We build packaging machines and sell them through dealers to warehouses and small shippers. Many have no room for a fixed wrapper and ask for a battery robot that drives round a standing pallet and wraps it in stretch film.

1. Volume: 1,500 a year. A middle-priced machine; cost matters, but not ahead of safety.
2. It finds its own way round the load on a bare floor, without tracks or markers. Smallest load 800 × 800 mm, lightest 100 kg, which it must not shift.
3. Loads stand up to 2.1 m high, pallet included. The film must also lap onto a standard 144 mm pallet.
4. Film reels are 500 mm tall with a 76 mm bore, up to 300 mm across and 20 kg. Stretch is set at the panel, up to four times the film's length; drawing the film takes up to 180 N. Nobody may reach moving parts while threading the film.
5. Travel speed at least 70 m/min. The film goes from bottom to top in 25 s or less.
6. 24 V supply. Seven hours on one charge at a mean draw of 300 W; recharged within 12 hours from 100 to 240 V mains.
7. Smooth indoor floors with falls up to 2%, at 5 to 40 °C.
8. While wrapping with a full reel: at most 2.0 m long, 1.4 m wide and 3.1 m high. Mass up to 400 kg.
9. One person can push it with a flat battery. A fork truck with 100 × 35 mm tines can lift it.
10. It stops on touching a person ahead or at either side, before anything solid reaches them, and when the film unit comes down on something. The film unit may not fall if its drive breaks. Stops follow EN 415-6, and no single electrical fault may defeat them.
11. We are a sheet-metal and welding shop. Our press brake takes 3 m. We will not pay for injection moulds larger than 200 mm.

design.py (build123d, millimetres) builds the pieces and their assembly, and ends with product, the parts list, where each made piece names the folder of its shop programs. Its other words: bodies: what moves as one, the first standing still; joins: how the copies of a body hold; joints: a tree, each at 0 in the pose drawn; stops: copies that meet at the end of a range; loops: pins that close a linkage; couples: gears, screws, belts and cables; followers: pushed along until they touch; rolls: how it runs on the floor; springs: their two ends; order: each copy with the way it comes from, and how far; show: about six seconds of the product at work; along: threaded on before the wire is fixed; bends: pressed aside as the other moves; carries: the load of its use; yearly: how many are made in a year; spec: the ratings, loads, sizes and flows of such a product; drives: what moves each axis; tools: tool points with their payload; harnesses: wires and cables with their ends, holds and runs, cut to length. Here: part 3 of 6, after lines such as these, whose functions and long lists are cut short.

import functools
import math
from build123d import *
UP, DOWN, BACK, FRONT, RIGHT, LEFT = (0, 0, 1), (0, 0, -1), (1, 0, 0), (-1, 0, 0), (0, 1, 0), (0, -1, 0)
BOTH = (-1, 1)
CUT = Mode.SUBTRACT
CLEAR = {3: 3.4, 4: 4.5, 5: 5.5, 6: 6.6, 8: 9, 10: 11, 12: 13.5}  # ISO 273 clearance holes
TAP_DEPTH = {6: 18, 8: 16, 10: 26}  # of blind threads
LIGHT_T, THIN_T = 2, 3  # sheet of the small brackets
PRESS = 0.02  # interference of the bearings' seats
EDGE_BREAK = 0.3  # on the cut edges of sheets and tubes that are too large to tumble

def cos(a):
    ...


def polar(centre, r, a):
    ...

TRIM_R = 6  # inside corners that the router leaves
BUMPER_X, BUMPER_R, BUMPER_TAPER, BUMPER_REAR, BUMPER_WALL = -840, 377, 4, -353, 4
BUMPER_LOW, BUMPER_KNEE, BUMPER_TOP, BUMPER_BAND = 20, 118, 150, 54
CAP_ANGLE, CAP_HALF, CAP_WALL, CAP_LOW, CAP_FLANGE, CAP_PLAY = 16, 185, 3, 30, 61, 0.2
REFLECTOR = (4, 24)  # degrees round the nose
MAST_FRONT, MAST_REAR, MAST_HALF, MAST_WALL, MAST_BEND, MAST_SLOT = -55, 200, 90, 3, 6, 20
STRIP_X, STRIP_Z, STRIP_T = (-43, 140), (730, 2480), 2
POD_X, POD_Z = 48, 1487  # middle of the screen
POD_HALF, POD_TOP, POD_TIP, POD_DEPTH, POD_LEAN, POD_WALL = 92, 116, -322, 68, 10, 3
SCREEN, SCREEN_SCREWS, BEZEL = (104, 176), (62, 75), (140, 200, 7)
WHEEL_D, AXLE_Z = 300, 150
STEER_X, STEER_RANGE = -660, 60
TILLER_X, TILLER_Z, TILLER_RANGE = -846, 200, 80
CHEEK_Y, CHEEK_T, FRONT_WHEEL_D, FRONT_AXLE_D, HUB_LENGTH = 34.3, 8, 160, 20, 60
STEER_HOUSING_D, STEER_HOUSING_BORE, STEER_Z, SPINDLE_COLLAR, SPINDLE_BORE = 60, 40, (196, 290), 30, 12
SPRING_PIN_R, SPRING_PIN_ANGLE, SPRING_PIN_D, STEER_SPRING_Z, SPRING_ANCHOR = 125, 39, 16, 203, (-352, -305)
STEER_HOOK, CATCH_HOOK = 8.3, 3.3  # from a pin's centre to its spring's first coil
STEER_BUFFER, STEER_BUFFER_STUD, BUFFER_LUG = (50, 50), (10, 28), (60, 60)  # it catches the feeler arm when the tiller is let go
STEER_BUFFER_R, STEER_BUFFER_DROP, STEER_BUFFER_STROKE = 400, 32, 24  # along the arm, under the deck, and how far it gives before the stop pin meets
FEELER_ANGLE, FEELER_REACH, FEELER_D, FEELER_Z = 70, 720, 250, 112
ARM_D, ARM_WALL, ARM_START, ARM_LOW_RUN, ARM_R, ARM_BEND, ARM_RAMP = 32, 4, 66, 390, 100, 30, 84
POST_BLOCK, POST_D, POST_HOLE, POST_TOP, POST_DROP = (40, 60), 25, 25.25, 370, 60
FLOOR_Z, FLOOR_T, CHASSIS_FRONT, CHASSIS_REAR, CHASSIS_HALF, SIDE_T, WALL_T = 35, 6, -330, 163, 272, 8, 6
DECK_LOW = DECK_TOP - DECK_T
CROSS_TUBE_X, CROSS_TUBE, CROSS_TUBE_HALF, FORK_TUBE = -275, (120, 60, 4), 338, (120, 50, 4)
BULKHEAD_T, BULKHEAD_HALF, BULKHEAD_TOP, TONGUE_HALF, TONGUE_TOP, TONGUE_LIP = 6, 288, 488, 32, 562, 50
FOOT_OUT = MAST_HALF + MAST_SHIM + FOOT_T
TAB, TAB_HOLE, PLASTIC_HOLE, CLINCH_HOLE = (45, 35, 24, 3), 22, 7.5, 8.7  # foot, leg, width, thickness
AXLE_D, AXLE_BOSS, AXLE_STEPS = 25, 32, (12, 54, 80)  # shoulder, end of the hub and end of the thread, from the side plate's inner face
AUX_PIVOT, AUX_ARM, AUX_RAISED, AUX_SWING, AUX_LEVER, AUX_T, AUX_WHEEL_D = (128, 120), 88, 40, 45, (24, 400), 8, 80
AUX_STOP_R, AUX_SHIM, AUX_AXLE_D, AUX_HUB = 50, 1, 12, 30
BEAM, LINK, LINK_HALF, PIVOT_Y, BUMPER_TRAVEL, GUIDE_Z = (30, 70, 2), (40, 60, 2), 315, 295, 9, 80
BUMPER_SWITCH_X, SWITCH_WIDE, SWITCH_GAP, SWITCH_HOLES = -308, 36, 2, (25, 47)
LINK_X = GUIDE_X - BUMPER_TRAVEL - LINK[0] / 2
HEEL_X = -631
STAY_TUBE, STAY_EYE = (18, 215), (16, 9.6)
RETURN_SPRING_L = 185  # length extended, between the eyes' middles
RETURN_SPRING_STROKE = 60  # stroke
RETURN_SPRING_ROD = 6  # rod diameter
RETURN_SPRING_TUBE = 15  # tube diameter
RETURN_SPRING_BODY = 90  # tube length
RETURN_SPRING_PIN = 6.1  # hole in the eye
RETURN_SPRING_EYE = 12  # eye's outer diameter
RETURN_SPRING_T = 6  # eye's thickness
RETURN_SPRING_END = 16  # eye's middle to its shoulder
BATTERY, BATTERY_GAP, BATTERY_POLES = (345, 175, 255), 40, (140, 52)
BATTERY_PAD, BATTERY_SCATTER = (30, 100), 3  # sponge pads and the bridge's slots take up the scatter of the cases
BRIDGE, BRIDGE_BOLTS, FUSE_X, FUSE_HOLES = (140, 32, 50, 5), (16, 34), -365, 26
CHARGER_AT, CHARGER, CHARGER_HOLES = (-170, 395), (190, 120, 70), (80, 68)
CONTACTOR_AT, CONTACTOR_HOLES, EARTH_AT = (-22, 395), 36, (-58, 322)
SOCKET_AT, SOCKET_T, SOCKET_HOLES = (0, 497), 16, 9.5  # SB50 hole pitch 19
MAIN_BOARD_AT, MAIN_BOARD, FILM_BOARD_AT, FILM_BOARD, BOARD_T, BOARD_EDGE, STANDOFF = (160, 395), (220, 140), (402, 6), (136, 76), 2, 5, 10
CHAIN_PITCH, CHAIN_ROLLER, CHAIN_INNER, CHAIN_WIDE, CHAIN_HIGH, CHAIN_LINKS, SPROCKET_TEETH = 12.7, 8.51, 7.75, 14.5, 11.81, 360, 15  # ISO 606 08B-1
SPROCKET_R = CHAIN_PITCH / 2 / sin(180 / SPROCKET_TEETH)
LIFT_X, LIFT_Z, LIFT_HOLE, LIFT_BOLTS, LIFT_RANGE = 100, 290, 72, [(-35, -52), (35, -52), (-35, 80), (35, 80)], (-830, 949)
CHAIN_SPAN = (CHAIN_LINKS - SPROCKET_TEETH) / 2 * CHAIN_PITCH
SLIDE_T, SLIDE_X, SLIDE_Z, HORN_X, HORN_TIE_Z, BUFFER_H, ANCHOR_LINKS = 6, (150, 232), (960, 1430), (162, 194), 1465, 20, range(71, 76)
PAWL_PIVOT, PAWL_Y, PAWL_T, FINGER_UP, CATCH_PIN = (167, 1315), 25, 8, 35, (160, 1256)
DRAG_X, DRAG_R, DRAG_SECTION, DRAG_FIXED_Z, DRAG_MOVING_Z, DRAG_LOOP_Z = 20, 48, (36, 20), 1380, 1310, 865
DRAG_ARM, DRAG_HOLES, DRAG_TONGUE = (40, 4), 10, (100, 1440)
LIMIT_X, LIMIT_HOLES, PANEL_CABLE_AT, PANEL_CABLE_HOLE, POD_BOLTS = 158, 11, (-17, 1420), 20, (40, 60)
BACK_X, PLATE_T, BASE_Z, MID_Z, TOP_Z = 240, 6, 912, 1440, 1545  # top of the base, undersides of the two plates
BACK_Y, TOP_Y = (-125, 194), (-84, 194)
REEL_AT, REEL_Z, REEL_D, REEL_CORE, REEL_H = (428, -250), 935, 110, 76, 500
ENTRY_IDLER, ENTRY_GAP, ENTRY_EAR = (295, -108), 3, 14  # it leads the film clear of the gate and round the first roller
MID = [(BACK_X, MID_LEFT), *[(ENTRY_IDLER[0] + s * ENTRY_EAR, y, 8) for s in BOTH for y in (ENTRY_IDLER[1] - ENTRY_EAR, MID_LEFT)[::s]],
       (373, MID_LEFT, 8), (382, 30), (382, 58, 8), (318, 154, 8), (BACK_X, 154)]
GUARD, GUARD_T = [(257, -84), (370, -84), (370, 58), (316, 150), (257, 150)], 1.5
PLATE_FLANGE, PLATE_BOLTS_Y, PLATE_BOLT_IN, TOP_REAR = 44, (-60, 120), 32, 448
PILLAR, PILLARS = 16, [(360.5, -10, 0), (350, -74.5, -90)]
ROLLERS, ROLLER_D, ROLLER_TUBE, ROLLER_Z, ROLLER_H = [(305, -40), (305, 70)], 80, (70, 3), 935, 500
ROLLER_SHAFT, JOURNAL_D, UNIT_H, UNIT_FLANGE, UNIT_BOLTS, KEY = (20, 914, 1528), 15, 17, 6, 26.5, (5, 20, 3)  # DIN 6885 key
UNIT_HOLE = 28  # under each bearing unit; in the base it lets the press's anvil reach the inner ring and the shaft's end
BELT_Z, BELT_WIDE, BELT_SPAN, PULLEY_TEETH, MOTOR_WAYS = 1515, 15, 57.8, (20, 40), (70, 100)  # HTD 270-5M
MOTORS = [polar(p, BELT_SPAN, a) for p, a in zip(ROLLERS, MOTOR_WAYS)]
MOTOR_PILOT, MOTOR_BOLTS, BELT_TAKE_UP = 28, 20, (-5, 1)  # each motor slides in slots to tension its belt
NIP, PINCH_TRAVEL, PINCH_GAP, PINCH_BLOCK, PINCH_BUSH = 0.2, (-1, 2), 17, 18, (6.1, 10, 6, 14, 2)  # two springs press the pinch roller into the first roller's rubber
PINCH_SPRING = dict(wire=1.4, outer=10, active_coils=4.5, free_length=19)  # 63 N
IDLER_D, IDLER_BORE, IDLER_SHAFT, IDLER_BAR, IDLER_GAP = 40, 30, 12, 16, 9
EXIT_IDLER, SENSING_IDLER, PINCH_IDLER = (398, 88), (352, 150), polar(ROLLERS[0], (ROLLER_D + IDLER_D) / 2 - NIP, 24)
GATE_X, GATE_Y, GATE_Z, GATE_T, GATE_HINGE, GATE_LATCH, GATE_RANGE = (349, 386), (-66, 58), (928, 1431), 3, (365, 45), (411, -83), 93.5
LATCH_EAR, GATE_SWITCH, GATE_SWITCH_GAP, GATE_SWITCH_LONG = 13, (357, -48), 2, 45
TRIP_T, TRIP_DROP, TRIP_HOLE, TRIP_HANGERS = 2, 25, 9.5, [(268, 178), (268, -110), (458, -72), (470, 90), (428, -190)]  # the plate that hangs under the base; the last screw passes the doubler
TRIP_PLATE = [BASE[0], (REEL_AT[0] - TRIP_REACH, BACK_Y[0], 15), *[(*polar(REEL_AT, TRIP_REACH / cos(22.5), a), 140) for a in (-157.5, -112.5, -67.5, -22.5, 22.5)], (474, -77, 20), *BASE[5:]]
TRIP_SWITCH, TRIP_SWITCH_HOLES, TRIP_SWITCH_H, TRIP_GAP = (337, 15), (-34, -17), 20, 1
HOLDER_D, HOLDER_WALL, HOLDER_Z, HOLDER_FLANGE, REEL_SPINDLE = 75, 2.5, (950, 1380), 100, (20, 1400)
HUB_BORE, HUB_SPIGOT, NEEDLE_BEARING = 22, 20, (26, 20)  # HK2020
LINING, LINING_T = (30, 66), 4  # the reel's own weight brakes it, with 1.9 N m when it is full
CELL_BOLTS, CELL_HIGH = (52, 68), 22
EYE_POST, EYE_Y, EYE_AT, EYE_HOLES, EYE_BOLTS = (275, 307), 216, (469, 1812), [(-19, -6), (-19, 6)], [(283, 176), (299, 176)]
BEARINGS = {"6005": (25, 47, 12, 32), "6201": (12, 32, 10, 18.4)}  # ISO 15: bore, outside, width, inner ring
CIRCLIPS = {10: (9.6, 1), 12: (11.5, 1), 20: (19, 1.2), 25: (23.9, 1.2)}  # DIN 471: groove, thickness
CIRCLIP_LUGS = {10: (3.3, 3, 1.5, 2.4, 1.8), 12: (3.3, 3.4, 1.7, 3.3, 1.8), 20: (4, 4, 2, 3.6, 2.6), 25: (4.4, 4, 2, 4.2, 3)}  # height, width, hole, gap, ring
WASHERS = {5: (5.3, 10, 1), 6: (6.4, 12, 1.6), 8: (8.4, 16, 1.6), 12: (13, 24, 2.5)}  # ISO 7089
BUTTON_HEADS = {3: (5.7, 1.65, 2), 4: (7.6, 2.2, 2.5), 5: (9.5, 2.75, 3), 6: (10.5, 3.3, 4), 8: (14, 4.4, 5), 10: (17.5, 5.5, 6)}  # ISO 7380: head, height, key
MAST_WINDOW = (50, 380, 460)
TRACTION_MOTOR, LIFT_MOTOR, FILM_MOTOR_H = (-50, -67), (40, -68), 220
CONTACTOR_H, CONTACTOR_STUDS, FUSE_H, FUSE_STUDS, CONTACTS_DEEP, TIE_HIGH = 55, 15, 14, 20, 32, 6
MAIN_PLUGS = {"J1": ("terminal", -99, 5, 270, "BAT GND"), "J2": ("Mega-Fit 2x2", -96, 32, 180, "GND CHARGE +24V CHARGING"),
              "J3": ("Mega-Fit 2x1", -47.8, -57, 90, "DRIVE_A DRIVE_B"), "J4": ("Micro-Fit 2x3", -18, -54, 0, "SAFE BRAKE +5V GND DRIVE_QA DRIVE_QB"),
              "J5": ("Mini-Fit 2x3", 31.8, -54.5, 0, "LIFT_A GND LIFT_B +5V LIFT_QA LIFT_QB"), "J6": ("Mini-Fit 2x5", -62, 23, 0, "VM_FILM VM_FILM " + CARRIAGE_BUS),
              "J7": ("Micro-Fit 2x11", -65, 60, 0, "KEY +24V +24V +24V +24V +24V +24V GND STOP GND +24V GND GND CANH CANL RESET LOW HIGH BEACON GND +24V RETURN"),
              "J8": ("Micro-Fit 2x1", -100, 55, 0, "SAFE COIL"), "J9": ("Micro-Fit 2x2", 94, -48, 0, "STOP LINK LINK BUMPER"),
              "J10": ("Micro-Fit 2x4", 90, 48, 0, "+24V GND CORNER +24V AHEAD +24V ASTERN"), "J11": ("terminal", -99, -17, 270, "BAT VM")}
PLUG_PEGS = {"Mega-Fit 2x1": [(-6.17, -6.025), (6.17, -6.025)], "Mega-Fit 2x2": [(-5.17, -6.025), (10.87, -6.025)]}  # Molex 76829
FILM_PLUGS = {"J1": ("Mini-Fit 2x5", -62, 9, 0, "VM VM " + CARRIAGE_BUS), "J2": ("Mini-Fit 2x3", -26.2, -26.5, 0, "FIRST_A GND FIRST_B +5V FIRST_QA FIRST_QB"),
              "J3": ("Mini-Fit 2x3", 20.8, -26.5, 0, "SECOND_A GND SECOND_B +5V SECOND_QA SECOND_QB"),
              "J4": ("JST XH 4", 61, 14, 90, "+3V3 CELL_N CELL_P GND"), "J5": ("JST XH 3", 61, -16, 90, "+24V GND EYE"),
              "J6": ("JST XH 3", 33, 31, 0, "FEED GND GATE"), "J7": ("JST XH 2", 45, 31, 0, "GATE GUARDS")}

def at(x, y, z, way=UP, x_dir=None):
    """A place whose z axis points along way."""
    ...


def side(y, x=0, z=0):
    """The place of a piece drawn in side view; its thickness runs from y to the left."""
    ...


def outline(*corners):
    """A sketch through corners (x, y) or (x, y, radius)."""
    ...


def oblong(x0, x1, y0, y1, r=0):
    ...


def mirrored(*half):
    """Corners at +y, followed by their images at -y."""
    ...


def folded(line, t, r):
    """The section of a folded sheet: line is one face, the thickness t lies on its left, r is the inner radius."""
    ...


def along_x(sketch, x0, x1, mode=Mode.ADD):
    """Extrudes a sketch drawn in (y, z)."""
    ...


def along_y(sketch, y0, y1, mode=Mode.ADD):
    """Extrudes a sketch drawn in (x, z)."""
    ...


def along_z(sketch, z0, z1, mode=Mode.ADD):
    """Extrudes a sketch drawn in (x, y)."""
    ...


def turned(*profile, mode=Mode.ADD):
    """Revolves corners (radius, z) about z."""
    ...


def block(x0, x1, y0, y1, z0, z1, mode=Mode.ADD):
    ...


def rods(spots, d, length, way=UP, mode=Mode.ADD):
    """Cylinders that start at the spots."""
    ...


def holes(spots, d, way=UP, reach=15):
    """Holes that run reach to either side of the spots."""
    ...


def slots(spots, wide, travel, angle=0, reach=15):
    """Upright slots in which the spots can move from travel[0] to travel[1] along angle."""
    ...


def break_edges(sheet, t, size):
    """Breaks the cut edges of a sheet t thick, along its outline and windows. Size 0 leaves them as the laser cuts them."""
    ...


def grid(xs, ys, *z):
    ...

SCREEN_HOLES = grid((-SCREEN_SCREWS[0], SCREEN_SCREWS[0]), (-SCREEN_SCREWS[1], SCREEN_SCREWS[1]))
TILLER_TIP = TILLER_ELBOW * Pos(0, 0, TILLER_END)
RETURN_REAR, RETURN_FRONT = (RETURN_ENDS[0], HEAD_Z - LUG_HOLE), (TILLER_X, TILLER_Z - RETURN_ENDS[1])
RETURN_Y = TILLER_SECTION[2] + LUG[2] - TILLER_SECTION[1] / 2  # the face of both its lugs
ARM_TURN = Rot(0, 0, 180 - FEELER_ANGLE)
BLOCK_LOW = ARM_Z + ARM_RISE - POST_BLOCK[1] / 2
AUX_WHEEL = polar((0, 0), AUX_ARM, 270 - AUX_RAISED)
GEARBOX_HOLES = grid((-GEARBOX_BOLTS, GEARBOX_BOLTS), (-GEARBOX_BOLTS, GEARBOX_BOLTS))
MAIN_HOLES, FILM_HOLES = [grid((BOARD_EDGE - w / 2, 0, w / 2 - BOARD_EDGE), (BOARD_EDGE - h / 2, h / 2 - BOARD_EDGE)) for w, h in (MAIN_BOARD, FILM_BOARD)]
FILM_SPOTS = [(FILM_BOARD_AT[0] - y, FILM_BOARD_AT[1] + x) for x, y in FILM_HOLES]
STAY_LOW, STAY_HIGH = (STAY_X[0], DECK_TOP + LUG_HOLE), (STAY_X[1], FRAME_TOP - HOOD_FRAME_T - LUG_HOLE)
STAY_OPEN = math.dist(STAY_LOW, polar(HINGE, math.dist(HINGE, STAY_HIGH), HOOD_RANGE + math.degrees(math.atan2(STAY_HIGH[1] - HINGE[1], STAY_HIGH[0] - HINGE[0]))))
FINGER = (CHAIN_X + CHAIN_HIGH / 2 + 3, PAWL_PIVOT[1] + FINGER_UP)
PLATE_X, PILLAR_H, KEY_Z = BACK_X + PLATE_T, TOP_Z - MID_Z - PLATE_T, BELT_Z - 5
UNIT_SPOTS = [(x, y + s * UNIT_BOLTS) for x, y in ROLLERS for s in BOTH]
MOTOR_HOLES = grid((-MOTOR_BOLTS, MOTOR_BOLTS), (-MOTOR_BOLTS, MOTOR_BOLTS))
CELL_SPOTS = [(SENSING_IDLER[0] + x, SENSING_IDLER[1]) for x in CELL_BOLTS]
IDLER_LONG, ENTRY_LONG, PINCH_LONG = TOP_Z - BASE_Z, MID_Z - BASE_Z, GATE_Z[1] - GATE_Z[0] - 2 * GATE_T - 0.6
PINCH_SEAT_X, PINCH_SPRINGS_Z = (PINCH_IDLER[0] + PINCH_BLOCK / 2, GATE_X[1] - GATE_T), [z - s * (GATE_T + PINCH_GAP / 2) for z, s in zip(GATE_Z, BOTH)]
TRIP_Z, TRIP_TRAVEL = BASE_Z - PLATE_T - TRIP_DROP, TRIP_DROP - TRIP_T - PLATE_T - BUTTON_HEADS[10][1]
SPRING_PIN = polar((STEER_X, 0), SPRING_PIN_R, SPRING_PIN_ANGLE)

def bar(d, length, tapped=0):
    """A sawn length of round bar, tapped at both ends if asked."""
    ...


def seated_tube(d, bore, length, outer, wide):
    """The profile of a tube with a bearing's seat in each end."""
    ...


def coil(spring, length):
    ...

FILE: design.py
def make_trip_plate(edge=EDGE_BREAK):
    """Whatever the carriage comes down on lifts it, and it opens the stop chain."""
    with BuildPart() as plate:
        along_z(outline(*[corner if len(corner) > 2 else (*corner, 10) for corner in TRIP_PLATE]), 0, TRIP_T)
        holes(TRIP_HANGERS, TRIP_HOLE)
        break_edges(plate, TRIP_T, edge)
    return plate.part


def make_bearing_plate():
    with BuildPart() as plate:
        along_y(folded([(PLATE_X, PLATE_FLANGE), (PLATE_X, 0), (460, 0)], PLATE_T, PLATE_T), -300, 300)
        along_z(outline(*MID), 0, PLATE_FLANGE, Mode.INTERSECT)
        holes([(PLATE_X, y, PLATE_BOLT_IN) for y in PLATE_BOLTS_Y], 6, BACK)
        holes(ROLLERS, UNIT_HOLE)
        holes([GATE_SWITCH], 12)
        holes(UNIT_SPOTS, 6)
        holes([ENTRY_IDLER, GATE_HINGE, *[p[:2] for p in PILLARS]], CLEAR[6])
    return plate.part


def make_motor_plate():
    """Its upper face at z = 0."""
    with BuildPart() as plate:
        along_y(folded([(460, 0), (PLATE_X, 0), (PLATE_X, -PLATE_FLANGE)], PLATE_T, PLATE_T), *TOP_Y)
        along_z(outline((BACK_X, TOP_Y[0]), (TOP_REAR, TOP_Y[0], 40), (TOP_REAR, TOP_Y[1], 40), (BACK_X, TOP_Y[1])), -PLATE_FLANGE, 0, Mode.INTERSECT)
        holes([(PLATE_X, y, -PLATE_BOLT_IN) for y in PLATE_BOLTS_Y], 6, BACK)
        for (x, y), way in zip(MOTORS, MOTOR_WAYS):
            slots([(x, y)], MOTOR_PILOT + 0.4, BELT_TAKE_UP, way)
            slots([(x + a, y + b) for a, b in MOTOR_HOLES], PLATE_T, BELT_TAKE_UP, way)
        for spots, d in (([EXIT_IDLER, *[p[:2] for p in PILLARS]], CLEAR[6]), ([SENSING_IDLER], 19), ([GATE_SWITCH], SPINDLE_BORE), (CELL_SPOTS, 6), (EYE_BOLTS, 5), (FILM_SPOTS, 3)):
            holes(spots, d)
    return plate.part


def make_pillar():
    with BuildPart() as pillar:
        block(-PILLAR / 2, PILLAR / 2, -PILLAR / 2, PILLAR / 2, 0, PILLAR_H)
        holes([(0, 0, 0), (0, 0, PILLAR_H)], 6, reach=TAP_DEPTH[6])
        holes([(0, 0, PILLAR_H / 2)], 6, BACK)
    return pillar.part


def make_belt_guard(edge=EDGE_BREAK):
    with BuildPart() as guard:
        along_z(folded(GUARD, GUARD_T, 2 * GUARD_T), 4, PILLAR_H - 6)
        holes([Pos(x, y, PILLAR_H / 2) * Rot(0, 0, a) * at(PILLAR / 2, 0, 0, BACK) for x, y, a in PILLARS], PLASTIC_HOLE)
        break_edges(guard, GUARD_T, edge)
    return guard.part


def make_film_gate(edge=EDGE_BREAK):
    (front, rear), (low, high), (x, y) = GATE_X, GATE_Z, GATE_LATCH
    neck, end = rear - 3 * GATE_T, x + LATCH_EAR
    with BuildPart() as gate:
        along_y(folded([(front, low), (rear, low), (rear, high), (front, high)], GATE_T, GATE_T), *GATE_Y)
        ear = outline((front, GATE_Y[0]), (neck, GATE_Y[0]), (neck, y + LATCH_EAR, 3), (end, y + LATCH_EAR, 10), (end, y - LATCH_EAR, 10), (front, y - LATCH_EAR, 20))
        along_z(ear, low, low + GATE_T)  # it carries the latch outside the gate, away from the nip
        holes([(*GATE_HINGE, z) for z in GATE_Z], IDLER_SHAFT + 0.3)
        slots([(*PINCH_IDLER, z) for z in GATE_Z], PINCH_BUSH[1] + 0.4, (PINCH_TRAVEL[0] + 0.2, PINCH_TRAVEL[1] - 0.2))
        holes([(*GATE_LATCH, low)], 10)
        holes([(rear, PINCH_IDLER[1], z) for z in PINCH_SPRINGS_Z], 6, BACK, 5)
        break_edges(gate, GATE_T, edge)
    return gate.part


def make_pinch_block():
    half, high = PINCH_BLOCK / 2, PINCH_GAP - 0.5
    with BuildPart() as seat:
        block(-half, half, -half, half, 0, high)
        rods([(0, 0)], IDLER_SHAFT - 0.1, high, mode=CUT)
    return seat.part


def make_pinch_spring():
    return coil(PINCH_SPRING, PINCH_SEAT_X[1] - PINCH_SEAT_X[0])


def make_gate_rod():
    return bar(IDLER_SHAFT, MID_Z - BASE_Z, 6)


def shouldered_shaft(length, gap):
    """A journal for a bearing and its spacer at each end."""
    r, seat = IDLER_SHAFT / 2, gap + BEARINGS["6201"][2]
    lower = [(0, 0), (r - 0.5, 0), (r, 0.5), (r, seat), (IDLER_BAR / 2, seat)]
    with BuildPart() as shaft:
        turned(*lower, *[(x, length - z) for x, z in reversed(lower)])
        holes([(0, 0, 0), (0, 0, length)], 6, reach=TAP_DEPTH[6])
    return shaft.part


def make_idler_shaft():
    return shouldered_shaft(IDLER_LONG, IDLER_GAP)


def make_entry_shaft():
    return shouldered_shaft(ENTRY_LONG, ENTRY_GAP)


def make_pinch_shaft():
    return shouldered_shaft(PINCH_LONG, PINCH_GAP)


def make_idler_roller():
    with BuildPart() as roller:
        turned(*seated_tube(IDLER_D, IDLER_BORE, IDLER_LONG - 2 * IDLER_GAP, *BEARINGS["6201"][1:3]))
    return roller.part


def make_entry_roller():
    with BuildPart() as roller:
        turned(*seated_tube(IDLER_D, IDLER_BORE, ENTRY_LONG - 2 * ENTRY_GAP, *BEARINGS["6201"][1:3]))
    return roller.part


def make_pinch_roller():
    with BuildPart() as roller:
        turned(*seated_tube(IDLER_D, IDLER_BORE, PINCH_LONG - 2 * PINCH_GAP, *BEARINGS["6201"][1:3]))
    return roller.part


def make_roller_shaft():
    d, low, high = ROLLER_SHAFT
    j, first, second, end = (JOURNAL_D + PRESS / 2) / 2, BASE_Z + UNIT_H - low, MID_Z + PLATE_T - low, high - low
    with BuildPart() as shaft:
        turned((0, 0), (j - 1, 0), (j, 1), (j, first), (d / 2, first), (d / 2, second), (j, second), (j, end - 1), (j - 1, end), (0, end))
        with BuildSketch(Plane.YZ.offset(JOURNAL_D / 2 - KEY[2])):
            with Locations((0, KEY_Z - low)):
                SlotOverall(KEY[1], KEY[0], rotation=90)
        extrude(amount=KEY[0], mode=CUT)
    return shaft.part


def make_roller_tube():
    d, wall = ROLLER_TUBE
    return ring(d - 2 * wall, d, ROLLER_H)


def make_roller_disc():
    d, wall = ROLLER_TUBE
    return ring(ROLLER_SHAFT[0] + 0.2, d - 2 * wall - 0.2, PLATE_T)


def make_roller_sleeve():
    return ring(ROLLER_TUBE[0], ROLLER_D, ROLLER_H)


def ring(bore, d, length):
    with BuildPart() as plain:
        rods([(0, 0)], d, length)
        rods([(0, 0)], bore, length, mode=CUT)
    return plain.part


def make_reel_spindle():
    return bar(REEL_SPINDLE[0], REEL_SPINDLE[1] - BASE_Z, 10)


def make_reel_tube():
    return ring(HOLDER_D - 2 * HOLDER_WALL, HOLDER_D, HOLDER_Z[1] - HOLDER_Z[0])


def reel_hub(length, *outside):
    """A needle bearing's seat at z = 0, a spigot for the tube beyond length."""
    spigot, end, seat, deep = HOLDER_D / 2 - HOLDER_WALL - 0.1, length + HUB_SPIGOT, NEEDLE_BEARING[0] - PRESS, NEEDLE_BEARING[1]
    with BuildPart() as hub:
        turned((HUB_BORE / 2, deep), (seat / 2, deep), (seat / 2, 0.5), (seat / 2 + 0.5, 0), *outside, (HOLDER_D / 2, length), (spigot, length), (spigot, end - 1), (spigot - 1, end), (HUB_BORE / 2, end))
    return hub.part


def make_lower_reel_hub():
    seat = REEL_Z - BASE_Z - LINING_T
    return reel_hub(HOLDER_Z[0] - BASE_Z - LINING_T, (HOLDER_FLANGE / 2 - 6, 0), (HOLDER_FLANGE / 2, 6), (HOLDER_FLANGE / 2, seat - 0.5), (HOLDER_FLANGE / 2 - 0.5, seat), (HOLDER_D / 2, seat))


def make_upper_reel_hub():
    return reel_hub(REEL_SPINDLE[1] - 1 - HOLDER_Z[1], (HOLDER_D / 2 - 5, 0), (HOLDER_D / 2, 10))


def make_load_cell_guard():
    with BuildPart() as guard:
        along_x(folded([(14, 4), (14, CELL_HIGH + LIGHT_T), (-12, CELL_HIGH + LIGHT_T)], LIGHT_T, LIGHT_T), 12, 78)
        holes([(x, 0, CELL_HIGH) for x in CELL_BOLTS], CLEAR[6])
    return guard.part


def make_photocell_bracket():
    (front, rear), (x, z), low = EYE_POST, EYE_AT, TOP_Z - THIN_T
    with BuildPart() as bracket:
        along_x(folded([(162, low), (EYE_Y + THIN_T, low), (EYE_Y + THIN_T, z + 20)], THIN_T, THIN_T), front, x + 30)
        along_y(outline((front, low), (rear, low), (rear, z - 12, 30), (x - 12, z - 12, 3), (x - 12, z + 12, 3), (front, z + 12, 30)), 150, 230, Mode.INTERSECT)
        holes([(*p, low) for p in EYE_BOLTS], CLEAR[5])
        holes([(x + a, EYE_Y, z + b) for a, b in EYE_HOLES], CLEAR[4], RIGHT)
    return bracket.part


# ======== Bare circuit boards
def board(size, spots, plugs):
    with BuildPart() as bare:
        along_z(oblong(-size[0] / 2, size[0] / 2, -size[1] / 2, size[1] / 2), 0, BOARD_T)
        holes(spots, 3.2)
        for kind, x, y, turn, _ in plugs.values():
            if kind in PLUG_PEGS:
                holes([Pos(x, y) * Rot(0, 0, turn) * Pos(*peg) for peg in PLUG_PEGS[kind]], 3)
    return bare.part


def make_main_board():
    return board(MAIN_BOARD, MAIN_HOLES, MAIN_PLUGS)


def make_film_board():
    return board(FILM_BOARD, FILM_HOLES, FILM_PLUGS)


# ======== Standard parts
HEXAGONS = {5: (8, 3.5, 4.7, 5), 6: (10, 4, 5.2, 7), 8: (13, 5.3, 6.8, 9.2), 10: (16, 6.4, 8.4, 11.4), 12: (18, 7.5, 10.8, 14.4), 16: (24, 10, 14.8, 16.4)}  # across flats, head, nut, locknut
CAP_HEADS = {3: (5.5, 2.5), 4: (7, 3), 5: (8.5, 4), 6: (10, 5), 8: (13, 6), 10: (16, 8)}  # head, key
AXLE_WASHER = (17, 34, 6)


def hexagon(flats, z0, z1, mode=Mode.ADD):
    along_z(outline(*[polar((0, 0), flats / 2 / cos(30), 60 * k) for k in range(6)]), z0, z1, mode)


@functools.cache
def standard(name):
    """A screw, nut or washer by its designation."""
    norm, size, *_ = name.split()
    d, length = [int(v) for v in (size[1:] + "x0").split("x")[:2]]
    if norm == "ISO7089":
        return ring(*WASHERS[d])
    with BuildPart() as part:
        if length:
            turned((0, 0), (d / 2, 0), (d / 2, 0.5 - length), (d / 2 - 0.5, -length), (0, -length))
        if norm == "ISO4017":
            hexagon(HEXAGONS[d][0], 0, HEXAGONS[d][1])
        elif norm == "ISO4762":
            rods([(0, 0)], CAP_HEADS[d][0], d)
            hexagon(CAP_HEADS[d][1], 0.45 * d, d, CUT)
        elif norm == "ISO7380":
            head, high, key = BUTTON_HEADS[d]
            turned((0, 0), (head / 2, 0), (head / 2, 0.15 * high), (0.45 * head, 0.4 * high), (0.25 * head, high), (0, high))
            hexagon(key, 0.4 * high, high, CUT)
        elif norm == "ISO4026":
            hexagon(d / 2, -0.45 * d, 0, CUT)
        else:
            flats, _, high, locked = HEXAGONS[d]
            hexagon(flats, 0, high)
            if norm in ("ISO7040", "ISO7042"):
                turned((0, high), (0.47 * flats, high), (0.4 * flats, locked), (0, locked))
            holes([(0, 0)], d, reach=30)
    return part.part


def make_clinch_nut():
    with BuildPart() as nut:
        turned((3, -0.9), (CLINCH_HOLE / 2, -0.9), (CLINCH_HOLE / 2, 0), (5.5, 0), (5.5, 4), (3, 4))
    return nut.part


def make_latch_nut():
    with BuildPart() as nut:
        hexagon(HEXAGONS[10][0], 0, 5)
        holes([(0, 0)], 10)
    return nut.part


def make_circlip(d):
    (root, thick), (lug, wide, hole, gap, back) = CIRCLIPS[d], CIRCLIP_LUGS[d]
    r, apart, hanging = root / 2, (gap + wide) / 2, (Align.CENTER, Align.MAX)
    with BuildPart() as clip:
        with BuildSketch() as flat:
            with Locations((0, 0.2 * back)):
                Circle(r + 0.8 * back)
            with Locations(*[(s * apart, -0.6 * r) for s in BOTH]):
                Rectangle(wide, r + lug, align=hanging)
            Circle(r + lug, mode=Mode.INTERSECT)
            Circle(r, mode=CUT)
            Rectangle(gap, r + 2 * lug, align=hanging, mode=CUT)
            fillet(flat.vertices(), 0.15 * back)
            with Locations(*[(s * apart, -math.sqrt((r + lug - hole) ** 2 - apart**2)) for s in BOTH]):
                Circle(hole / 2, mode=CUT)
        extrude(amount=thick)
    return clip.part


def make_inner_ring(name):
    bore, _, wide, split_d = BEARINGS[name]
    return ring(bore, split_d, wide)


def make_outer_ring(name):
    _, d, wide, split_d = BEARINGS[name]
    return ring(split_d + 0.2, d, wide)


def make_flanged_bush(bore, d, length, flange, t):
    with BuildPart() as bush:
        turned((bore / 2, t), (flange / 2, t), (flange / 2, 0), (d / 2, 0), (d / 2, t - length), (bore / 2, t - length))
    return bush.part


def make_disc_spring():
    """DIN 2093 B20, pressed to 1 high."""
    with BuildPart() as disc:
        turned((10, 0), (10, 0.8), (5.1, 1), (5.1, 0.2))
    return disc.part


def make_shoulder_screw(d, length, thread, threaded):
    """ISO 7379, with the shoulder's seat at z = 0."""
    with BuildPart() as screw:
        turned((0, -threaded), (thread / 2, -threaded), (thread / 2, 0), (d / 2, 0), (d / 2, length), (0.8 * d, length), (0.8 * d, length + 0.7 * d), (0, length + 0.7 * d))
        hexagon(d / 2, length + 0.3 * d, length + d, CUT)
    return screw.part


def make_key():
    with BuildPart() as key:
        with BuildSketch():
            SlotOverall(KEY[1], KEY[0])
        extrude(amount=KEY[0])
    return key.part


def make_standoff():
    with BuildPart() as post:
        hexagon(5.5, 0, STANDOFF)
        rods([(0, 0)], 3, 5, DOWN)
        holes([(0, 0, STANDOFF)], 3, reach=7)
    return post.part


def make_buffer():
    with BuildPart() as buffer:
        turned((0, -10), (3, -10), (3, 0), (12.5, 0), (12.5, 20, 3), (0, 20))
    return buffer.part


def make_steering_buffer():
    (d, high), (stud, long) = STEER_BUFFER, STEER_BUFFER_STUD
    with BuildPart() as buffer:
        turned((0, -long), (stud / 2, -long), (stud / 2, 0), (d / 2, 0), (d / 2, high, 3), (0, high))
    return buffer.part


def make_grommet():
    r = PANEL_CABLE_HOLE / 2
    with BuildPart() as grommet:
        turned((r - 2.5, 6), (r, 6), (r, 2), (r + 3, 2), (r + 3, 0), (r, 0), (r, -MAST_WALL), (r + 3, -MAST_WALL), (r + 3, -MAST_WALL - 2), (r - 2.5, -MAST_WALL - 2))
    return grommet.part


def make_edge_trim():
    """Round the mast's window, whose outer face lies at z = 0."""
    wide, low, high = MAST_WINDOW
    window = lambda grow: outline((-grow, low - grow), (wide + grow, low - grow, 9 + grow), (wide + grow, high + grow, 9 + grow), (-grow, high + grow))
    with BuildPart() as trim:
        along_z(window(6), -1.5, MAST_WALL + 1.5)
        along_z(window(7), 0, MAST_WALL, CUT)
        along_z(window(0), 0, MAST_WALL)
        along_z(window(-1.5), -2, MAST_WALL + 2, CUT)
    return trim.part


def make_tie_mount():
    """The bundle lies along x on its bridge."""
    with BuildPart() as mount:
        block(-10, 10, -10, 10, 0, 1.5)
        block(-5, 5, -3, 3, 0, TIE_HIGH)
        block(-3, 3, -4, 4, 1.5, TIE_HIGH - 1.5, CUT)
    return mount.part


# ======== Bought wheels
def make_rear_wheel(driven):
    """From the side plate's inner face outward; keyed, or bored for its bearings."""
    shoulder, hub, _ = AXLE_STEPS
    r, bore, gap = WHEEL_D / 2, AXLE_D / 2 if driven else 17.1, 0 if driven else 1
    with BuildPart() as wheel:
        turned((bore, shoulder + gap), (30, shoulder + gap), (30, 40, 5), (r - 38, 40, 5), (r - 38, 18), (r, 18, 14), (r, 75, 14), (r - 38, 75), (r - 38, 48, 5), (30, 48), (30, hub - gap), (bore, hub - gap))
        if driven:
            block(0, AXLE_D / 2 + 3.3, -4, 4, 0, hub, CUT)  # DIN 6885 keyway
    return wheel.part


def make_small_wheel(d, wide):
    """On a pair of bearings whose inner rings and spacer are a piece of their own."""
    r, mid = d / 2, HUB_LENGTH / 2
    lower = [(14.1, 2), (28, 2), (28, mid - 5, 4), (r - 22, mid - 5, 4), (r - 22, mid - wide / 2), (r, mid - wide / 2, 10)]
    with BuildPart() as wheel:
        turned(*lower, *[(c[0], HUB_LENGTH - c[1], *c[2:]) for c in reversed(lower)])
    return wheel.part


def make_auxiliary_wheel():
    with BuildPart() as wheel:
        turned((AUX_AXLE_D / 2 + 0.1, 0.2), (14, 0.2), (14, 2), (AUX_WHEEL_D / 2, 2, 4), (AUX_WHEEL_D / 2, 28, 4), (14, 28), (14, AUX_HUB), (AUX_AXLE_D / 2 + 0.1, AUX_HUB))
    return wheel.part


# ======== Bought drives
def make_traction_gearmotor():
    """Flange at z = 0, worm and motor upright along y, brake and encoder on top."""
    x, z = TRACTION_MOTOR
    with BuildPart() as case:
        turned((0, -110), (50, -110, 8), (50, -14), (55, -14), (55, 0), (0, 0))
        along_y(oblong(x - 34, x + 34, z - 40, z + 40, 12), -48, 60)
        rods([(x, 60, z)], 100, 190, RIGHT)
        rods([(x, 250, z)], 84, 55, RIGHT)
        block(x - 68, x - 40, 170, 240, z - 22, z + 22)  # terminal box
        holes([(0, 0)], 30.1, reach=95)
        holes(GEARBOX_HOLES, 8, reach=14)
    return case.part


def make_traction_shaft():
    shoulder, hub, end = AXLE_STEPS
    with BuildPart() as shaft:
        turned((0, -94.9), (15, -94.9), (15, shoulder), (AXLE_D / 2, shoulder), (AXLE_D / 2, hub - 1), (8, hub - 1), (8, end), (0, end))
        block(0, AXLE_D / 2 + 3, -4, 4, shoulder + 4, hub - 6)  # its key
        holes([(0, 0, end)], 8, reach=16)
    return shaft.part


def make_lift_gearmotor():
    """Flange at z = 0, motor and encoder along -x."""
    y, z = LIFT_MOTOR
    with BuildPart() as case:
        along_z(oblong(-48, 48, -65, 93, 10), -10, 0)
        turned((0, -105), (42, -105, 8), (42, -32), (30, -32), (30, 0), (LIFT_HOLE / 2 - 0.2, 0), (LIFT_HOLE / 2 - 0.2, 4), (0, 4))
        along_x(oblong(y - 24, y + 24, z - 30, z + 30, 10), -55, 44)
        rods([(-55, y, z)], 90, 145, FRONT)
        rods([(-200, y, z)], 60, 20, FRONT)
        holes([(0, 0)], 25.1, reach=90)
        holes(LIFT_BOLTS, CLEAR[8], reach=11)
    return case.part

def make_lift_shaft():
    end = FOOT_OUT + 3.4
    with BuildPart() as shaft:
        turned((0, -89.9), (12.5, -89.9), (12.5, end - 27.8), (10, end - 27.8), (10, end), (0, end))
        block(0, 12.5, -3, 3, end - 24, end - 4)  # its key
        holes([(0, 0, end)], 6, reach=18)
    return shaft.part


def sprocket_teeth():
    """Teeth centred on z = 0, a gap along +x."""
    turned((0, -3.6), (SPROCKET_R - 4, -3.6), (SPROCKET_R + 2.5, -2), (SPROCKET_R + 2.5, 2), (SPROCKET_R - 4, 3.6), (0, 3.6))
    for k in range(SPROCKET_TEETH):
        turn = Rot(0, 0, 360 * k / SPROCKET_TEETH)
        holes([turn * Pos(SPROCKET_R, 0)], CHAIN_ROLLER + 0.1)
        along_z(turn * outline(*mirrored((SPROCKET_R - 1.5, 3.9), (SPROCKET_R + 4, 6.6))), -4, 4, CUT)


def make_lift_sprocket():
    with BuildPart() as sprocket:
        sprocket_teeth()
        rods([(0, 0)], 45, 24.4)
        holes([(0, 0)], 20, reach=30)
        block(0, 12.8, -3, 3, -5, 30, CUT)
    return sprocket.part


def make_idler_sprocket():
    with BuildPart() as sprocket:
        sprocket_teeth()
        rods([(0, 0, -6)], 44, 12)
        holes([(0, 0)], 27.2)
    return sprocket.part


def make_lift_chain():
    run, wrap = CHAIN_SPAN / CHAIN_PITCH, SPROCKET_TEETH / 2
    rising = [(SPROCKET_R, k * CHAIN_PITCH) if k < run else polar((0, CHAIN_SPAN), SPROCKET_R, (k - run) * 180 / wrap) for k in range(CHAIN_LINKS // 2)]
    with BuildPart() as chain:
        with BuildSketch(Plane.XY.offset(CHAIN_INNER / 2), Plane.XY.offset(-CHAIN_WIDE / 2)):
            with Locations((0, CHAIN_SPAN / 2)):
                SlotCenterToCenter(CHAIN_SPAN, 2 * SPROCKET_R + CHAIN_HIGH, rotation=90)
                SlotCenterToCenter(CHAIN_SPAN, 2 * SPROCKET_R - CHAIN_HIGH, rotation=90, mode=CUT)
        extrude(amount=(CHAIN_WIDE - CHAIN_INNER) / 2)
        rods([(x, y, -CHAIN_INNER / 2) for x, y in rising + [(-x, CHAIN_SPAN - y) for x, y in rising]], CHAIN_ROLLER, CHAIN_INNER)
    return chain.part


def make_drag_chain():
    """Hanging in a U across the mast; its links are one channel"""
    wide, high = DRAG_SECTION
    with BuildPart() as chain:
        with BuildLine(Plane.YZ) as path:
            Line((DRAG_R, DRAG_FIXED_Z), (DRAG_R, DRAG_LOOP_Z))
            CenterArc((0, DRAG_LOOP_Z), DRAG_R, 0, -180)
            Line((-DRAG_R, DRAG_LOOP_Z), (-DRAG_R, DRAG_MOVING_Z))
        with BuildSketch(Plane((0, DRAG_R, DRAG_FIXED_Z))):
            Rectangle(wide, high)
            Rectangle(wide - 8, high - 5, mode=CUT)
        sweep(path=path.line)
    return chain.part


def make_drag_bracket(face):
    """On the chain's end at the origin, screwed to a wall at y = face; the cable is tied to its tongue."""
    wide, high = DRAG_SECTION
    with BuildPart() as bracket:
        block(-wide / 2, wide / 2, high / 2, face, -DRAG_ARM[0], 0)
        block(-4, 4, high / 2, high / 2 + 4, 0, 24)
        holes([(s * DRAG_HOLES, face, -DRAG_ARM[0] / 2) for s in BOTH], 5, RIGHT, 8)
    return bracket.part


def make_film_gearmotor():
    """Flange at z = 0; planetary stage, motor and encoder rise from it."""
    with BuildPart() as case:
        turned((0, -3), (MOTOR_PILOT / 2, -3), (MOTOR_PILOT / 2, 0), (34, 0), (34, 55), (32, 55), (32, 195, 4), (24, 195), (24, FILM_MOTOR_H, 3), (0, FILM_MOTOR_H))
        holes([(0, 0)], 10.1, reach=30)
        holes(MOTOR_HOLES, 5, reach=10)
    return case.part


def make_film_motor_shaft():
    with BuildPart() as shaft:
        rods([(0, 0, -46)], 10, 75.9)
        block(4, 6, -5, 5, -46, -14, CUT)  # flat for the set screw
    return shaft.part


def pulley_r(teeth):
    return teeth * 5 / (2 * math.pi) - 0.57


def make_pulley(teeth, bore, hub):
    """HTD 5M, hub's end at z = 0, set screw along x."""
    r = pulley_r(teeth)
    with BuildPart() as pulley:
        turned((bore / 2, 0), (hub / 2, 0), (hub / 2, 8), (r + 2.5, 8), (r + 2.5, 9.5), (r, 9.5), (r, 26.5), (r + 2.5, 26.5), (r + 2.5, 28), (bore / 2, 28))
        rods([(*polar((0, 0), r - 0.6, 360 * k / teeth), 9.5) for k in range(teeth)], 3.1, 17, mode=CUT)
        rods([(0, 0, 4)], 5, hub, BACK, CUT)
        if bore == JOURNAL_D:
            block(0, bore / 2 + 2.3, -KEY[0] / 2, KEY[0] / 2, 0, 28, CUT)
    return pulley.part


def make_film_belt():
    """Its back, from the roller's pulley to the motor's along x; the teeth are left off"""
    with BuildPart() as belt:
        for grow, mode in ((1.7, Mode.ADD), (0, CUT)):
            small, large = [pulley_r(n) + grow for n in PULLEY_TEETH]
            a = math.degrees(math.acos((large - small) / BELT_SPAN))
            with BuildSketch():
                with BuildLine():
                    wrap = CenterArc((0, 0), large, a, 360 - 2 * a)
                    end = CenterArc((BELT_SPAN, 0), small, -a, 2 * a)
                    Line(wrap @ 1, end @ 0)
                    Line(end @ 1, wrap @ 0)
                make_face()
            extrude(amount=BELT_WIDE / 2, both=True, mode=mode)
    return belt.part


def make_bearing_unit():
    with BuildPart() as housing:
        along_z(outline((23, 0, 17), (0, UNIT_BOLTS + 17, 8), (-23, 0, 17), (0, -UNIT_BOLTS - 17, 8)), 0, UNIT_FLANGE)
        rods([(0, 0)], 38, 14)
        holes([(0, 0)], 22.2)
        holes([(0, s * UNIT_BOLTS) for s in BOTH], CLEAR[6])
    return housing.part


# ======== Bought fittings
def make_stay_tube():
    """Eye at the origin, tube along x."""
    d, length = STAY_TUBE
    with BuildPart() as tube:
        stay_eye(24)
        rods([(22, 0, 0)], d, length, BACK)
        rods([(26, 0, 0)], 14.2, length - 12, BACK, CUT)
        rods([(26, 0, 0)], 8.1, length, BACK, CUT)
    return tube.part


def stay_eye(neck):
    d, t = STAY_EYE
    rods([(0, 0, -t / 2)], d, t)
    rods([(0, 0, 0)], 8, neck, BACK)
    holes([(0, 0)], 8.2)


def make_stay_rod():
    piston = STAY_OPEN - 22 - STAY_TUBE[1] + 8
    with BuildPart() as rod:
        stay_eye(piston)
        rods([(piston, 0, 0)], 14, 8, BACK)
    return rod.part


def return_spring_helper(x, way):
    with BuildPart() as eye:  # a flat eye at x, its neck pointing along way
        Cylinder(RETURN_SPRING_EYE / 2, RETURN_SPRING_T)
        with Locations((way * (RETURN_SPRING_END - 3) / 2, 0, 0)):
            Box(RETURN_SPRING_END - 3, 0.8 * RETURN_SPRING_EYE, RETURN_SPRING_T)
        with Locations(Location((way * (RETURN_SPRING_END - 1.5), 0, 0), (0, 90, 0))):
            Cylinder(0.45 * RETURN_SPRING_EYE, 3)  # the round shoulder
        Cylinder(RETURN_SPRING_PIN / 2, RETURN_SPRING_T, mode=Mode.SUBTRACT)
    return eye.part.moved(Location((x, 0, 0)))


def make_return_spring_tube():
    with BuildPart() as tube:
        with Locations(Location((RETURN_SPRING_END, 0, 0), (0, 90, 0))):
            Cylinder(RETURN_SPRING_TUBE / 2, RETURN_SPRING_BODY, align=(Align.CENTER, Align.CENTER, Align.MIN))
        fillet(tube.faces().sort_by(Axis.X)[0].edges(), 0.2 * RETURN_SPRING_TUBE)
        fillet(tube.faces().sort_by(Axis.X)[-1].edges(), 0.1 * RETURN_SPRING_TUBE)
        with Locations(Location((RETURN_SPRING_END + RETURN_SPRING_BODY - 0.6 * RETURN_SPRING_TUBE, 0, 0), (0, 90, 0))):
            Torus(RETURN_SPRING_TUBE / 2 + 0.6, 1.2, mode=Mode.SUBTRACT)  # the groove rolled in to hold the rod's guide
        with Locations(Location((RETURN_SPRING_END + RETURN_SPRING_BODY, 0, 0), (0, 90, 0))):
            Cylinder(RETURN_SPRING_ROD / 2 + 0.1, RETURN_SPRING_BODY - 6, align=(Align.CENTER, Align.CENTER, Align.MAX), mode=Mode.SUBTRACT)
        add(return_spring_helper(0, 1))
    return tube.part


def make_return_spring_rod():
    with BuildPart() as rod:
        with Locations(Location((RETURN_SPRING_L - RETURN_SPRING_END, 0, 0), (0, 90, 0))):
            Cylinder(RETURN_SPRING_ROD / 2, RETURN_SPRING_L - 2 * RETURN_SPRING_END - 8 - RETURN_SPRING_STROKE, align=(Align.CENTER, Align.CENTER, Align.MAX))  # its inner end stops short of the tube's end when pushed in
        add(return_spring_helper(RETURN_SPRING_L, -1))
    return rod.part


def make_star_knob():
    """DIN 6336, the stud's tip at z = 0."""
    with BuildPart() as knob:
        turned((0, 0), (4, 0), (4, 16), (7, 16), (7, 29), (20, 31, 2), (20, 42, 3), (0, 42))
        holes([(*polar((0, 0), 23, 360 * k / 7), 36) for k in range(7)], 12)
    return knob.part


def make_latch_body():
    with BuildPart() as body:
        hexagon(13, 0, 6)
        rods([(0, 0)], 10, 17, DOWN)
        holes([(0, 0)], 5.1, reach=20)
        rods([(0, 0, -12)], 7.2, 8, mode=CUT)
    return body.part


def make_latch_pin():
    with BuildPart() as pin:
        turned((0, -22), (2.5, -22), (2.5, -12), (3.5, -12), (3.5, -9), (2.5, -9), (2.5, 6), (6, 6), (6, 18), (10.5, 20), (10.5, 26, 2), (0, 26))
    return pin.part


def make_film_reel():
    return ring(REEL_CORE, REEL_D, REEL_H)


def make_reflector():
    """On the cap's sloping band, about the centre of the bumper's nose."""
    knee = Vector(BUMPER_R, BUMPER_KNEE)
    rise = Vector(BUMPER_R - BUMPER_BAND, BUMPER_TOP) - knee
    out = Vector(rise.Y, -rise.X).normalized()
    corners = [knee + rise * share + out * (CAP_WALL + CAP_PLAY + 0.1 + t) for share, t in ((0.13, 0), (0.92, 0), (0.92, 2), (0.13, 2))]
    with BuildPart() as reflector:
        revolve(Plane.XZ * outline(*[(c.X, c.Y) for c in corners]), Axis.Z, REFLECTOR[1] - REFLECTOR[0])
    return reflector.part


# ======== Bought electrics
def make_battery_case():
    length, wide, high = BATTERY
    with BuildPart() as case:
        along_z(oblong(-length / 2, length / 2, -wide / 2, wide / 2, 6), 0, high - 22)
    return case.part


def make_battery_lid():
    """Plus pole toward +x."""
    length, wide, high = BATTERY
    poles = [(s * BATTERY_POLES[0], -BATTERY_POLES[1], high) for s in BOTH]
    with BuildPart() as lid:
        along_z(oblong(-length / 2, length / 2, -wide / 2, wide / 2, 6), high - 22, high)
        rods(poles, 20, 12)
        rods(poles, 8, 30)
        rods([(54 * k - 135, 15, high) for k in range(6)], 30, 8)  # filler plugs
    return lid.part


def make_battery_pad():
    """As the battery squeezes it."""
    wide, high = BATTERY_PAD
    with BuildPart() as pad:
        block(HEEL_X + BATTERY[0], CROSS_TUBE_X - BULKHEAD_T, -wide / 2, wide / 2, -high / 2, high / 2)
    return pad.part


def make_charger():
    wide, high, deep = CHARGER
    with BuildPart() as charger:
        block(-wide / 2, wide / 2, -high / 2, high / 2, 0, deep)
        block(-wide / 2, wide / 2, -high / 2 - 16, high / 2 + 16, 0, 3)
        holes(grid((-CHARGER_HOLES[0], CHARGER_HOLES[0]), (-CHARGER_HOLES[1], CHARGER_HOLES[1])), CLEAR[5])
        for k in range(6):  # vents
            block(-wide / 2, 2 - wide / 2, -50, 10, 10 + 9 * k, 14 + 9 * k, CUT)
        block(-wide / 2, 16 - wide / 2, 24, 48, 26, 43, CUT)  # IEC 60320 C14 inlet
    return charger.part


def make_contactor():
    with BuildPart() as contactor:
        block(-12, 12, -CONTACTOR_HOLES - 7, CONTACTOR_HOLES + 7, 0, 3)
        along_z(oblong(-26, 26, -27, 27, 5), 0, CONTACTOR_H)
        rods([(s * CONTACTOR_STUDS, 10, CONTACTOR_H) for s in BOTH], 6, 14)
        holes([(0, s * CONTACTOR_HOLES) for s in BOTH], CLEAR[5])
    return contactor.part


def make_fuse_holder():
    with BuildPart() as holder:
        block(-FUSE_HOLES - 7, FUSE_HOLES + 7, -10, 10, 0, 3)
        along_z(oblong(-14, 14, -30, 30, 4), 0, FUSE_H)
        block(-6, 6, -9, 9, 0, FUSE_H + 7)
        rods([(0, s * FUSE_STUDS, FUSE_H) for s in BOTH], 5, 12)
        holes([(s * FUSE_HOLES, 0) for s in BOTH], CLEAR[5])
    return holder.part


def make_battery_socket():
    """SB50, its mouth toward +x."""
    with BuildPart() as socket:
        block(-24, 24, -18, 18, 0, SOCKET_T)
        holes([(0, s * SOCKET_HOLES) for s in BOTH], 3.6, reach=20)
    return socket.part


def make_bumper_switch():
    """Its plunger's mouth at the origin, body along x."""
    with BuildPart() as switch:
        block(0, 60, -SWITCH_WIDE / 2, SWITCH_WIDE / 2, -15, 15)
        rods([(0, 0, 0)], 8.1, 5, BACK, CUT)
        rods([(3, 0, 0)], 11.2, BUMPER_TRAVEL - SWITCH_GAP + 3, BACK, CUT)
        holes([(x, 0, 0) for x in SWITCH_HOLES], 4, RIGHT, 20)
    return switch.part


def make_trip_switch():
    """It stands on the base, with its plunger's mouth at the origin."""
    with BuildPart() as switch:
        along_z(oblong(-42, 8, -9, 9, 2), 0, TRIP_SWITCH_H)
        rods([(0, 0)], 8.1, 5, mode=CUT)
        rods([(0, 0, 3)], 11.2, TRIP_TRAVEL + 2, mode=CUT)
        holes([(x, 0) for x in TRIP_SWITCH_HOLES], CLEAR[4], reach=TRIP_SWITCH_H)
    return switch.part


def make_switch_plunger(out):
    with BuildPart() as plunger:
        rods([(-out, 0, 0)], 8, out + 3, BACK)
        rods([(3, 0, 0)], 11, 2, BACK)
    return plunger.part


def make_limit_switch():
    with BuildPart() as switch:
        along_z(oblong(-20, 20, -13, 13, 2), 0, 14)
        holes([(s * LIMIT_HOLES, 0) for s in BOTH], 4, reach=9)
    return switch.part


def make_proximity_switch(tip, length):
    """Its locknut seats at z = 0."""
    with BuildPart() as switch:
        rods([(0, 0, tip)], 12, length)
        hexagon(17, 0, 4)
    return switch.part


def make_beacon():
    with BuildPart() as beacon:
        turned((0, -14), (10, -14), (10, 0), (25, 0), (25, 10), (22, 10), (21, 38, 12), (0, 38))
    return beacon.part


def make_touch_screen():
    """Its bezel seats on the pod's face at z = 0, and its case stands in the window."""
    wide, high, t = BEZEL
    glass = oblong(0.5 - SCREEN[0] / 2, SCREEN[0] / 2 - 0.5, 0.5 - SCREEN[1] / 2, SCREEN[1] / 2 - 0.5, TRIM_R)
    with BuildPart() as screen:
        along_z(oblong(-wide / 2, wide / 2, -high / 2, high / 2, 8), 0, t)
        chamfer(screen.edges().group_by(Axis.Z)[-1], 2)
        along_z(glass, t - 0.5, t, CUT)
        along_z(glass, -POD_WALL - 16, 0)
        holes(SCREEN_HOLES, 4, reach=t - 1)
    return screen.part


def make_stop_button():
    with BuildPart() as button:
        turned((0, -14), (11, -14), (11, 0), (15, 0), (15, 11), (10, 11), (10, 18), (20, 20), (20, 31, 6), (0, 33))
    return button.part


def make_push_button(d):
    with BuildPart() as button:
        turned((0, -14), (d / 2, -14), (d / 2, 0), (0.68 * d, 0), (0.64 * d, 0.3 * d), (d / 2, 0.3 * d), (d / 2, 0.36 * d), (0, 0.36 * d))
    return button.part


def make_key_switch():
    with BuildPart() as switch:
        turned((0, -14), (11, -14), (11, 0), (15, 0), (14, 9), (0, 9))
        along_y(outline((-5, 9), (5, 9), (11, 20, 5), (11, 34, 8), (-11, 34, 8), (-11, 20, 5)), -1, 1)  # its key
    return switch.part


def make_contact_block():
    """It screws onto a button's stem behind the panel."""
    with BuildPart() as contacts:
        along_z(oblong(-15, 15, -16, 16, 4), -CONTACTS_DEEP, 0)
        holes([(0, 0)], 22, reach=13)
    return contacts.part


def make_load_cell():
    """A bending beam whose free end reaches down to the sensing roller's shaft."""
    with BuildPart() as cell:
        block(-10, 76, -9, 9, 3, CELL_HIGH - 3)
        block(44, 76, -9, 9, 0, CELL_HIGH)
        rods([(0, 0, -PLATE_T)], 16, 10)
        holes([(19, 0), (29, 0)], 13, reach=30)
        holes([(x, 0) for x in (0, *CELL_BOLTS)], CLEAR[6], reach=30)
    return cell.part


def make_photocell():
    """Its lens looks along -z, at the load."""
    with BuildPart() as eye:
        along_z(outline((-27, -20, 3), (30, -20, 3), (30, 0, 8), (5, 20, 12), (-27, 20, 3)), -26, 0)
        rods([(0, 0, -26)], 20, 3, DOWN)
        holes(EYE_HOLES, 4, reach=9)
    return eye.part


# ======== Places of the sub-assemblies
HERE = Location()
OVER = Rot(180, 0, 0)
STEER = Pos(STEER_X, 0, 0)
ARM = STEER * ARM_TURN
FEELER = ARM * Pos(FEELER_REACH, 0, 0)
BUFFER_SEAT = ARM * Rot(0, 0, -STEER_RANGE) * at(STEER_BUFFER_R, STEER_BUFFER_STROKE - STEER_BUFFER[1] - ARM_D / 2, DECK_LOW, RIGHT, BACK)
KNOB = FEELER * at(POST_D / 2, 0, BLOCK_LOW + POST_BLOCK[1] / 2, BACK)
TILLER = Pos(TILLER_X, 0, TILLER_Z)
TIP = TILLER * TILLER_TIP
BUMPER = Pos(BUMPER_X, 0, 0)
PIVOTS = [Pos(LINK_X, s * PIVOT_Y, GUIDE_Z) * Rot(0, 0, 90 + 90 * s) for s in BOTH]  # the link's on the chassis, the beam's on the link
SPRING_WAY = (Vector(SPRING_ANCHOR) - Vector(SPRING_PIN)).normalized()
SPRING_START = Vector(*SPRING_PIN, STEER_SPRING_Z) + SPRING_WAY * STEER_HOOK
AXLES = [side(-CHASSIS_HALF, 0, AXLE_Z), at(0, CHASSIS_HALF, AXLE_Z, RIGHT, BACK)]
AUX = at(AUX_PIVOT[0], -CHASSIS_HALF, AUX_PIVOT[1], RIGHT)
AUX_AXLE = at(AUX_PIVOT[0] + AUX_WHEEL[0], AUX_SHIM + AUX_T - CHASSIS_HALF, AUX_PIVOT[1] + AUX_WHEEL[1], RIGHT)
LIFT = side(FOOT_OUT, LIFT_X, LIFT_Z)
IDLER = side(0, LIFT_X, LIFT_Z + CHAIN_SPAN)
PAWL = at(PAWL_PIVOT[0], SLIDE_T / 2, PAWL_PIVOT[1], RIGHT)
POD = side(-MAST_HALF - STRIP_T, POD_X, POD_Z)
STAY_WAY = (STAY_HIGH[0] - STAY_LOW[0], 0, STAY_HIGH[1] - STAY_LOW[1])
RETURN_WAY = Vector(RETURN_FRONT[0] - RETURN_REAR[0], 0, RETURN_FRONT[1] - RETURN_REAR[1])
RETURN_SEATS = [at(x, RETURN_Y, z, RIGHT) for x, z in (RETURN_REAR, RETURN_FRONT)]
RETURN_EYES = [at(x, RETURN_Y + 6.75, z, LEFT, RETURN_WAY) for x, z in (RETURN_REAR, RETURN_FRONT)]
CATCH_WAY = Vector(FINGER[0] - CATCH_PIN[0], 0, FINGER[1] - CATCH_PIN[1]).normalized()
CATCH_START = Vector(CATCH_PIN[0], 16, CATCH_PIN[1]) + CATCH_WAY * CATCH_HOOK
